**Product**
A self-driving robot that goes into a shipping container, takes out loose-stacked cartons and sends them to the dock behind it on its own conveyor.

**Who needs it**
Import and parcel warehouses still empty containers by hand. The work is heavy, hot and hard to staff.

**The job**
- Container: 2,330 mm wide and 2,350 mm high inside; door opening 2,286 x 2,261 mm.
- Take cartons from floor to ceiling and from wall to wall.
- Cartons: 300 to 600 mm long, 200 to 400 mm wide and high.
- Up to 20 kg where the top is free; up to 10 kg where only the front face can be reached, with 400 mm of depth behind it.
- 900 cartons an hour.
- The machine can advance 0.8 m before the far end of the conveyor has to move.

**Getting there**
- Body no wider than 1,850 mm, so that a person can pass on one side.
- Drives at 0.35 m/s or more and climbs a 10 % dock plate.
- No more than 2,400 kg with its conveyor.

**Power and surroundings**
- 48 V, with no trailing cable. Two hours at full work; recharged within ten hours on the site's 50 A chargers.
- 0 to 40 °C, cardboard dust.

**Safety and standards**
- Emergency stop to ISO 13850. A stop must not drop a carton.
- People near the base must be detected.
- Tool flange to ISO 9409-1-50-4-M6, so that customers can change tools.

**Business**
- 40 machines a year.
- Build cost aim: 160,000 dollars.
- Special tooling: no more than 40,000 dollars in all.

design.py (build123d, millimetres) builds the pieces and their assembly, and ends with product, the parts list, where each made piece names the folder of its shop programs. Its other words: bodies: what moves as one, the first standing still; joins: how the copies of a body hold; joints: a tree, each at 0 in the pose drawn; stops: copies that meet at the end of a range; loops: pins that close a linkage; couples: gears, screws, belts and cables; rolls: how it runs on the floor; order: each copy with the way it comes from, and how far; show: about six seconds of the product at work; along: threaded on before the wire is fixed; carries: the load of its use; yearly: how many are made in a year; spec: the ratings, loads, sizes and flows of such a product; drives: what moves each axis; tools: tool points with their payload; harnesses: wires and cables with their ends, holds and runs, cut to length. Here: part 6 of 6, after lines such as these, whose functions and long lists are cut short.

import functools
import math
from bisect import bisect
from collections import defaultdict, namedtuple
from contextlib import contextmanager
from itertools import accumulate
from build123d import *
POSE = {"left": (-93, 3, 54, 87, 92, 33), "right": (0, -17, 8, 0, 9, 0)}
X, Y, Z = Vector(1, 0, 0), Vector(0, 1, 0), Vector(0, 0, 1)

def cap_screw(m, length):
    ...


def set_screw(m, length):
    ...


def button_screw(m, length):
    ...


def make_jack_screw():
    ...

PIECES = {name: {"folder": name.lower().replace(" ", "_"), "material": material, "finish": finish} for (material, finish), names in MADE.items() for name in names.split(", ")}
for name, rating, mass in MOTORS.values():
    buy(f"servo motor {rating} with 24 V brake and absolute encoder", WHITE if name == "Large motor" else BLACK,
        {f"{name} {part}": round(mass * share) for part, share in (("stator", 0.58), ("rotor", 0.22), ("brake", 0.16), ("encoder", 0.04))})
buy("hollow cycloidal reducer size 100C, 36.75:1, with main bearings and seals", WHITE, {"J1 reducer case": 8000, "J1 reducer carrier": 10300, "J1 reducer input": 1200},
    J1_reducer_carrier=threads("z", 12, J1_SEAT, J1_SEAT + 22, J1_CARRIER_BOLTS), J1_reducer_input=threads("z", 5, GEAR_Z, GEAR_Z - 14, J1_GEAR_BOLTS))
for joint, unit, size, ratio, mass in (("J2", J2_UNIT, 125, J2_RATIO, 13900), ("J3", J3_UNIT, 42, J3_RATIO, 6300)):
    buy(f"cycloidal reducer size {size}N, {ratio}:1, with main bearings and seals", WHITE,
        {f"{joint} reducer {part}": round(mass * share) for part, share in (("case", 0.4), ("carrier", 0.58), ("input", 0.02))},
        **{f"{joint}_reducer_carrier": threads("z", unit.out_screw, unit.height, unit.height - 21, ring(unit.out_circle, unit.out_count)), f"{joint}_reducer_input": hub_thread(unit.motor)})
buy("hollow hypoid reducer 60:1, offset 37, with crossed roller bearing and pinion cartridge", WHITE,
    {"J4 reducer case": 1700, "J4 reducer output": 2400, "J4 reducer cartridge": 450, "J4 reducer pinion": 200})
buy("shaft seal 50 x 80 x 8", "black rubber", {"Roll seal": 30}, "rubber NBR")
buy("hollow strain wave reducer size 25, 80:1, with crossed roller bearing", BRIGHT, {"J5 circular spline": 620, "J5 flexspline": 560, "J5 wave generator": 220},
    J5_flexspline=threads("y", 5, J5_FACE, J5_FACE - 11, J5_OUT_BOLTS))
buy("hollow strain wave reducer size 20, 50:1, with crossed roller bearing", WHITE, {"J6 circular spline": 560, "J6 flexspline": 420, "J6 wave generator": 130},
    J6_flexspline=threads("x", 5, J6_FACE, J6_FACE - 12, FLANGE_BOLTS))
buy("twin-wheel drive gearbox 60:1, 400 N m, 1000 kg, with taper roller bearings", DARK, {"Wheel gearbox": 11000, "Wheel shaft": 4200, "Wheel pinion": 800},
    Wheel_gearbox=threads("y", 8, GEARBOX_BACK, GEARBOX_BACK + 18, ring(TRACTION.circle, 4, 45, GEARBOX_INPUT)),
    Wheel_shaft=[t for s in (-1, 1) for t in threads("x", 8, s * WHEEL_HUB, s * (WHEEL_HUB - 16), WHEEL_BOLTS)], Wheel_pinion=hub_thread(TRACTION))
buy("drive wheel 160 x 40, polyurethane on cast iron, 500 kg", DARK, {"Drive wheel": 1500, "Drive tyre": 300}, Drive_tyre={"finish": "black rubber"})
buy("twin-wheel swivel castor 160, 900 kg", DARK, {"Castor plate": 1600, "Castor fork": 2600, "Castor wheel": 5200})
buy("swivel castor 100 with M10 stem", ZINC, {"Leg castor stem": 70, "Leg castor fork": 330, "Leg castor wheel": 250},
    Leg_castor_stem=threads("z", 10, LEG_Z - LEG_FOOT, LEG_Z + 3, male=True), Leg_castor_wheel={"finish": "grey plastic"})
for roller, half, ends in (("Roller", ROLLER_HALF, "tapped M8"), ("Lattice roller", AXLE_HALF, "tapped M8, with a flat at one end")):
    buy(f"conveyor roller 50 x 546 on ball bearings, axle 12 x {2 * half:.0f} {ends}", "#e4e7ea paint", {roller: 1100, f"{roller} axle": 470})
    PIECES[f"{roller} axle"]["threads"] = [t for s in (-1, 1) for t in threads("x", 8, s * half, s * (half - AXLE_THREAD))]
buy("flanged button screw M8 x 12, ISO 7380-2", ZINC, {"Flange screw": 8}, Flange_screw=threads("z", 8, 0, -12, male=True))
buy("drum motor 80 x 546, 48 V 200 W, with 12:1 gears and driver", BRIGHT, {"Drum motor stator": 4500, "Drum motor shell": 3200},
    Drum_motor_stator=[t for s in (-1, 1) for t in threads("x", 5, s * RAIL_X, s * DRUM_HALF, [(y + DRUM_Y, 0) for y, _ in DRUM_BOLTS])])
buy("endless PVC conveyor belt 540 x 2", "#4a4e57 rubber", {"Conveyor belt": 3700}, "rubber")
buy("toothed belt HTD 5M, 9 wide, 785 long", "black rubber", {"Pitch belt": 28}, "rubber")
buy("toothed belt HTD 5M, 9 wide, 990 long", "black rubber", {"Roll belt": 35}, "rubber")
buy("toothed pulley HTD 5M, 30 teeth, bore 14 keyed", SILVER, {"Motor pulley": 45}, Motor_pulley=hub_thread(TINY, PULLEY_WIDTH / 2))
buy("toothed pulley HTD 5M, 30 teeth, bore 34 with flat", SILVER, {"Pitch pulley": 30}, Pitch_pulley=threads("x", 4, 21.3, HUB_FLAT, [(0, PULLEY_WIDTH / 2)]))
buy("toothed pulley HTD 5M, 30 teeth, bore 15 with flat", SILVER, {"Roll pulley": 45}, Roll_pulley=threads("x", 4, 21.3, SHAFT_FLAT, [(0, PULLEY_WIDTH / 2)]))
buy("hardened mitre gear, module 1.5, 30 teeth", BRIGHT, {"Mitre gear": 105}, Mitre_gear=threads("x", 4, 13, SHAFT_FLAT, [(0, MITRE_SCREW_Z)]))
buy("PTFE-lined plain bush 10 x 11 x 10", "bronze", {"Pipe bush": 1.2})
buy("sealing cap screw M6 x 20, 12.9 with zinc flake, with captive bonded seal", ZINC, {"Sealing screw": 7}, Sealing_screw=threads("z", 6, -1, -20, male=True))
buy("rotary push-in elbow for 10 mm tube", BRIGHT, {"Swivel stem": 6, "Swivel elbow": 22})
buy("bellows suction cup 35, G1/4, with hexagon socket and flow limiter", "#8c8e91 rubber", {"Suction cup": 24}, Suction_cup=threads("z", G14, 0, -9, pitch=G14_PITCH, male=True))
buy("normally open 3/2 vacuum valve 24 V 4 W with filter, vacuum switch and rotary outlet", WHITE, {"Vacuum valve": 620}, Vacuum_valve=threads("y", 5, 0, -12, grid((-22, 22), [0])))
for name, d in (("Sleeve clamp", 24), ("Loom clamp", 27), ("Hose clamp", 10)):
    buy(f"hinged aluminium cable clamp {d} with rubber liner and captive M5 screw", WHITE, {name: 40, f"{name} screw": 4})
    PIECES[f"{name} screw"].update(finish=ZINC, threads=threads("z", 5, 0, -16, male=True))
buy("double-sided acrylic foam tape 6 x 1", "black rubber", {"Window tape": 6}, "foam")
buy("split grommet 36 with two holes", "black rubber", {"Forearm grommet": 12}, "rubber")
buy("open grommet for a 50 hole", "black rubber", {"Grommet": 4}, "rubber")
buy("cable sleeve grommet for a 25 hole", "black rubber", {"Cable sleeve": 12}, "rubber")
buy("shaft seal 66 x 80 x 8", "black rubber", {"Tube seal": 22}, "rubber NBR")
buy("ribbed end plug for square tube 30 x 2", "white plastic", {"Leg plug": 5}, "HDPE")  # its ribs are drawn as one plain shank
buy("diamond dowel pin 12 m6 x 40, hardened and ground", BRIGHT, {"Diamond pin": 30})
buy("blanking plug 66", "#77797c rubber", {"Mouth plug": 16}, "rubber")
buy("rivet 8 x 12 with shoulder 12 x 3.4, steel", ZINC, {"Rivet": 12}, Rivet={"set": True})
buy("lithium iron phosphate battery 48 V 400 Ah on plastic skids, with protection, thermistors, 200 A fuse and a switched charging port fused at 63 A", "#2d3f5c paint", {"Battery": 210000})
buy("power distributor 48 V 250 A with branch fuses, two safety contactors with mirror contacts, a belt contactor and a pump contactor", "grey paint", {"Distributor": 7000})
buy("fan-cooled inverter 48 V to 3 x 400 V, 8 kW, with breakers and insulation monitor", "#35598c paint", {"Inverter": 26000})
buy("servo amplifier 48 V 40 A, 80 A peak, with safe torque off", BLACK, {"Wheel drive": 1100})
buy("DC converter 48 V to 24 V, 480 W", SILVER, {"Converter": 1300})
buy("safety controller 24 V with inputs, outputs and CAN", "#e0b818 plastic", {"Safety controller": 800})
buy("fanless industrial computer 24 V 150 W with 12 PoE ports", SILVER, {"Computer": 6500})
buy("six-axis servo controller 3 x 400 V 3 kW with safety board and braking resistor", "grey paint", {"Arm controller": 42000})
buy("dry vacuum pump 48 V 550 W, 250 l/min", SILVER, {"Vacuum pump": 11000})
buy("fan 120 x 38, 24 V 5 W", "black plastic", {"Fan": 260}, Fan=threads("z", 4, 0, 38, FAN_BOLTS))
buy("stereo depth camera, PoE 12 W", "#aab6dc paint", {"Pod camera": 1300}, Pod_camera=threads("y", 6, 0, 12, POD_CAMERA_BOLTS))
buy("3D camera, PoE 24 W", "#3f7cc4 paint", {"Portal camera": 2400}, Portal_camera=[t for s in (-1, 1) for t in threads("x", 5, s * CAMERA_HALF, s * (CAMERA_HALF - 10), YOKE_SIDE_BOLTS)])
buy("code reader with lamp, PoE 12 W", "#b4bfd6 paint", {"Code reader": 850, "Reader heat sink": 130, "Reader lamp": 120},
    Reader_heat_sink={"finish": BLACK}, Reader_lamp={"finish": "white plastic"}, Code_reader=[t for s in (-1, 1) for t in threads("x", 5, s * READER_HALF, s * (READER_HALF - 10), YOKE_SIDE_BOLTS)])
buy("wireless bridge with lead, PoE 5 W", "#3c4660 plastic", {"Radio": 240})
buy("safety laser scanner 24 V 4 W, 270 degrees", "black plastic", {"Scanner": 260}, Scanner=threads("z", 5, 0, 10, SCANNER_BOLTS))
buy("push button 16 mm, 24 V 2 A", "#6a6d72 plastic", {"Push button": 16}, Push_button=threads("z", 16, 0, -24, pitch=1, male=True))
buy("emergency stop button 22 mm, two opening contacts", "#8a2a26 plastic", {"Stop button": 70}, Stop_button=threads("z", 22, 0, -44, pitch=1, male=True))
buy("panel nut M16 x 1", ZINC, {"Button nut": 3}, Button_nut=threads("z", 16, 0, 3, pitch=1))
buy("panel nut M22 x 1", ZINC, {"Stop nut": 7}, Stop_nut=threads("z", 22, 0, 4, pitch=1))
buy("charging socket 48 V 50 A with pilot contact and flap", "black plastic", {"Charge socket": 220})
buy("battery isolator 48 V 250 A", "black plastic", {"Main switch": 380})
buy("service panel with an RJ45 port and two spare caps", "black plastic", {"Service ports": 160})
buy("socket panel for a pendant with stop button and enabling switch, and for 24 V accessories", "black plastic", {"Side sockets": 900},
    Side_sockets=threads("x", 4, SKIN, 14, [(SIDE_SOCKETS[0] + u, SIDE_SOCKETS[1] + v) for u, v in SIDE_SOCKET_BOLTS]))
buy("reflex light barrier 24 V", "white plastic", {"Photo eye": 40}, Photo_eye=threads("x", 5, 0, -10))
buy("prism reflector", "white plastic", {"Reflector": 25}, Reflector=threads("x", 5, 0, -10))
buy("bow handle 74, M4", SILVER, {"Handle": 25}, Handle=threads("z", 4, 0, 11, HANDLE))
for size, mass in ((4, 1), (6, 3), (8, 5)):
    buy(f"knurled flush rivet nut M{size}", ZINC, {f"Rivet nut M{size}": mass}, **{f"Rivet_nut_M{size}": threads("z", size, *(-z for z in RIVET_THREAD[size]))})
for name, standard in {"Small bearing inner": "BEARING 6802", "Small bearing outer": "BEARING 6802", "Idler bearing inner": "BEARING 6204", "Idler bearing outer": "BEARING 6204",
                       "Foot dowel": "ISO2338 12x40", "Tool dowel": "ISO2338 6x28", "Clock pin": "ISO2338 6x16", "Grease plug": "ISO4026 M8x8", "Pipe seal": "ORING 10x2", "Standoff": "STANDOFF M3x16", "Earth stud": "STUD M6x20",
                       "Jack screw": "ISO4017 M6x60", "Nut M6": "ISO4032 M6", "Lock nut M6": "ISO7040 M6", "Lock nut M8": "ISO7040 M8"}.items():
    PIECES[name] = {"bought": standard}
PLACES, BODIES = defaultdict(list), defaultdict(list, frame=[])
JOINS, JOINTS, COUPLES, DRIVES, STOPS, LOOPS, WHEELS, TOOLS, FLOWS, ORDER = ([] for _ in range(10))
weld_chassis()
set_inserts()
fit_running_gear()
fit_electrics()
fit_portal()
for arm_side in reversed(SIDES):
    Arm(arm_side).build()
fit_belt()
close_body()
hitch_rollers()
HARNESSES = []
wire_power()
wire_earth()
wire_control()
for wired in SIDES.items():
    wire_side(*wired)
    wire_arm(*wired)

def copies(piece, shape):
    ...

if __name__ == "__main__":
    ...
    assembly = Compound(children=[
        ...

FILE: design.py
        *copies("Cap screw M8x30", cap_screw(8, 30)),  # Cap screw M8x30
        *copies("Cap screw M6x65", cap_screw(6, 65)),  # Cap screw M6x65
        *copies("Cap screw M4x20", cap_screw(4, 20)),  # Cap screw M4x20
        *copies("Cap screw M5x20", cap_screw(5, 20)),  # Cap screw M5x20
        *copies("Set screw M4x6", set_screw(4, 6)),  # Set screw M4x6
        *copies("Cap screw M4x10", cap_screw(4, 10)),  # Cap screw M4x10
        *copies("Cap screw M5x12", cap_screw(5, 12)),  # Cap screw M5x12
        *copies("Set screw M4x5", set_screw(4, 5)),  # Set screw M4x5
        *copies("Cap screw M4x12", cap_screw(4, 12)),  # Cap screw M4x12
        *copies("Cap screw M4x16", cap_screw(4, 16)),  # Cap screw M4x16
        *copies("Cap screw M16x45", cap_screw(16, 45)),  # Cap screw M16x45
        *copies("Button screw M6x20", button_screw(6, 20)),  # Button screw M6x20
        *copies("Button screw M8x30", button_screw(8, 30)),  # Button screw M8x30
        *copies("Button screw M5x20", button_screw(5, 20)),  # Button screw M5x20
        *copies("Jack screw", make_jack_screw()),  # Jack screw
        *copies("Cap screw M8x35", cap_screw(8, 35)),  # Cap screw M8x35
        *copies("Cap screw M8x45", cap_screw(8, 45)),  # Cap screw M8x45
    ])


def arm_to(side, *angles):
    return {f"{side} J{k}": angle - drawn for k, (angle, drawn) in enumerate(zip(angles, POSE[side]), 1)}


product = {
    "name": "Two-arm mobile carton unloader",
    "yearly": 40,
    "pieces": PIECES,
    "bodies": BODIES,
    "joins": JOINS,
    "joints": JOINTS,
    "couples": COUPLES,
    "stops": STOPS,
    "loops": LOOPS,
    "drives": DRIVES,
    "tools": TOOLS,
    "rolls": {"along": Y, "wheels": WHEELS},
    "harnesses": HARNESSES,
    "order": ORDER,
    "show": [
        {"move": {"roll": 250}, "seconds": 1},
        {"move": {**arm_to("right", 0, -26, 18, 0, 8, 0), **arm_to("left", -28, -20, 55, 137, 44, 34), "belt drum": 1200}, "seconds": 1.8},
        {"move": {**arm_to("right", 24, -15, 44, -137, 37, 144), **arm_to("left", 0, -22, 39, 180, 17, 0), "belt drum": 2400}, "seconds": 1.8},
        {"move": {**arm_to("right", 64, -2, 59, -112, 76, 150), **arm_to("left", 0, -11, 30, 180, 19, 0), "belt drum": 3600}, "seconds": 1.8}],
    "carries": [{"on": ["Belt bed-1"], "newtons": 600}],
    "spec": {"grams": 2080000, "volts": 48, "flows": FLOWS},  # estimated: 1950 kg for the machine and 130 kg for the roller line
}
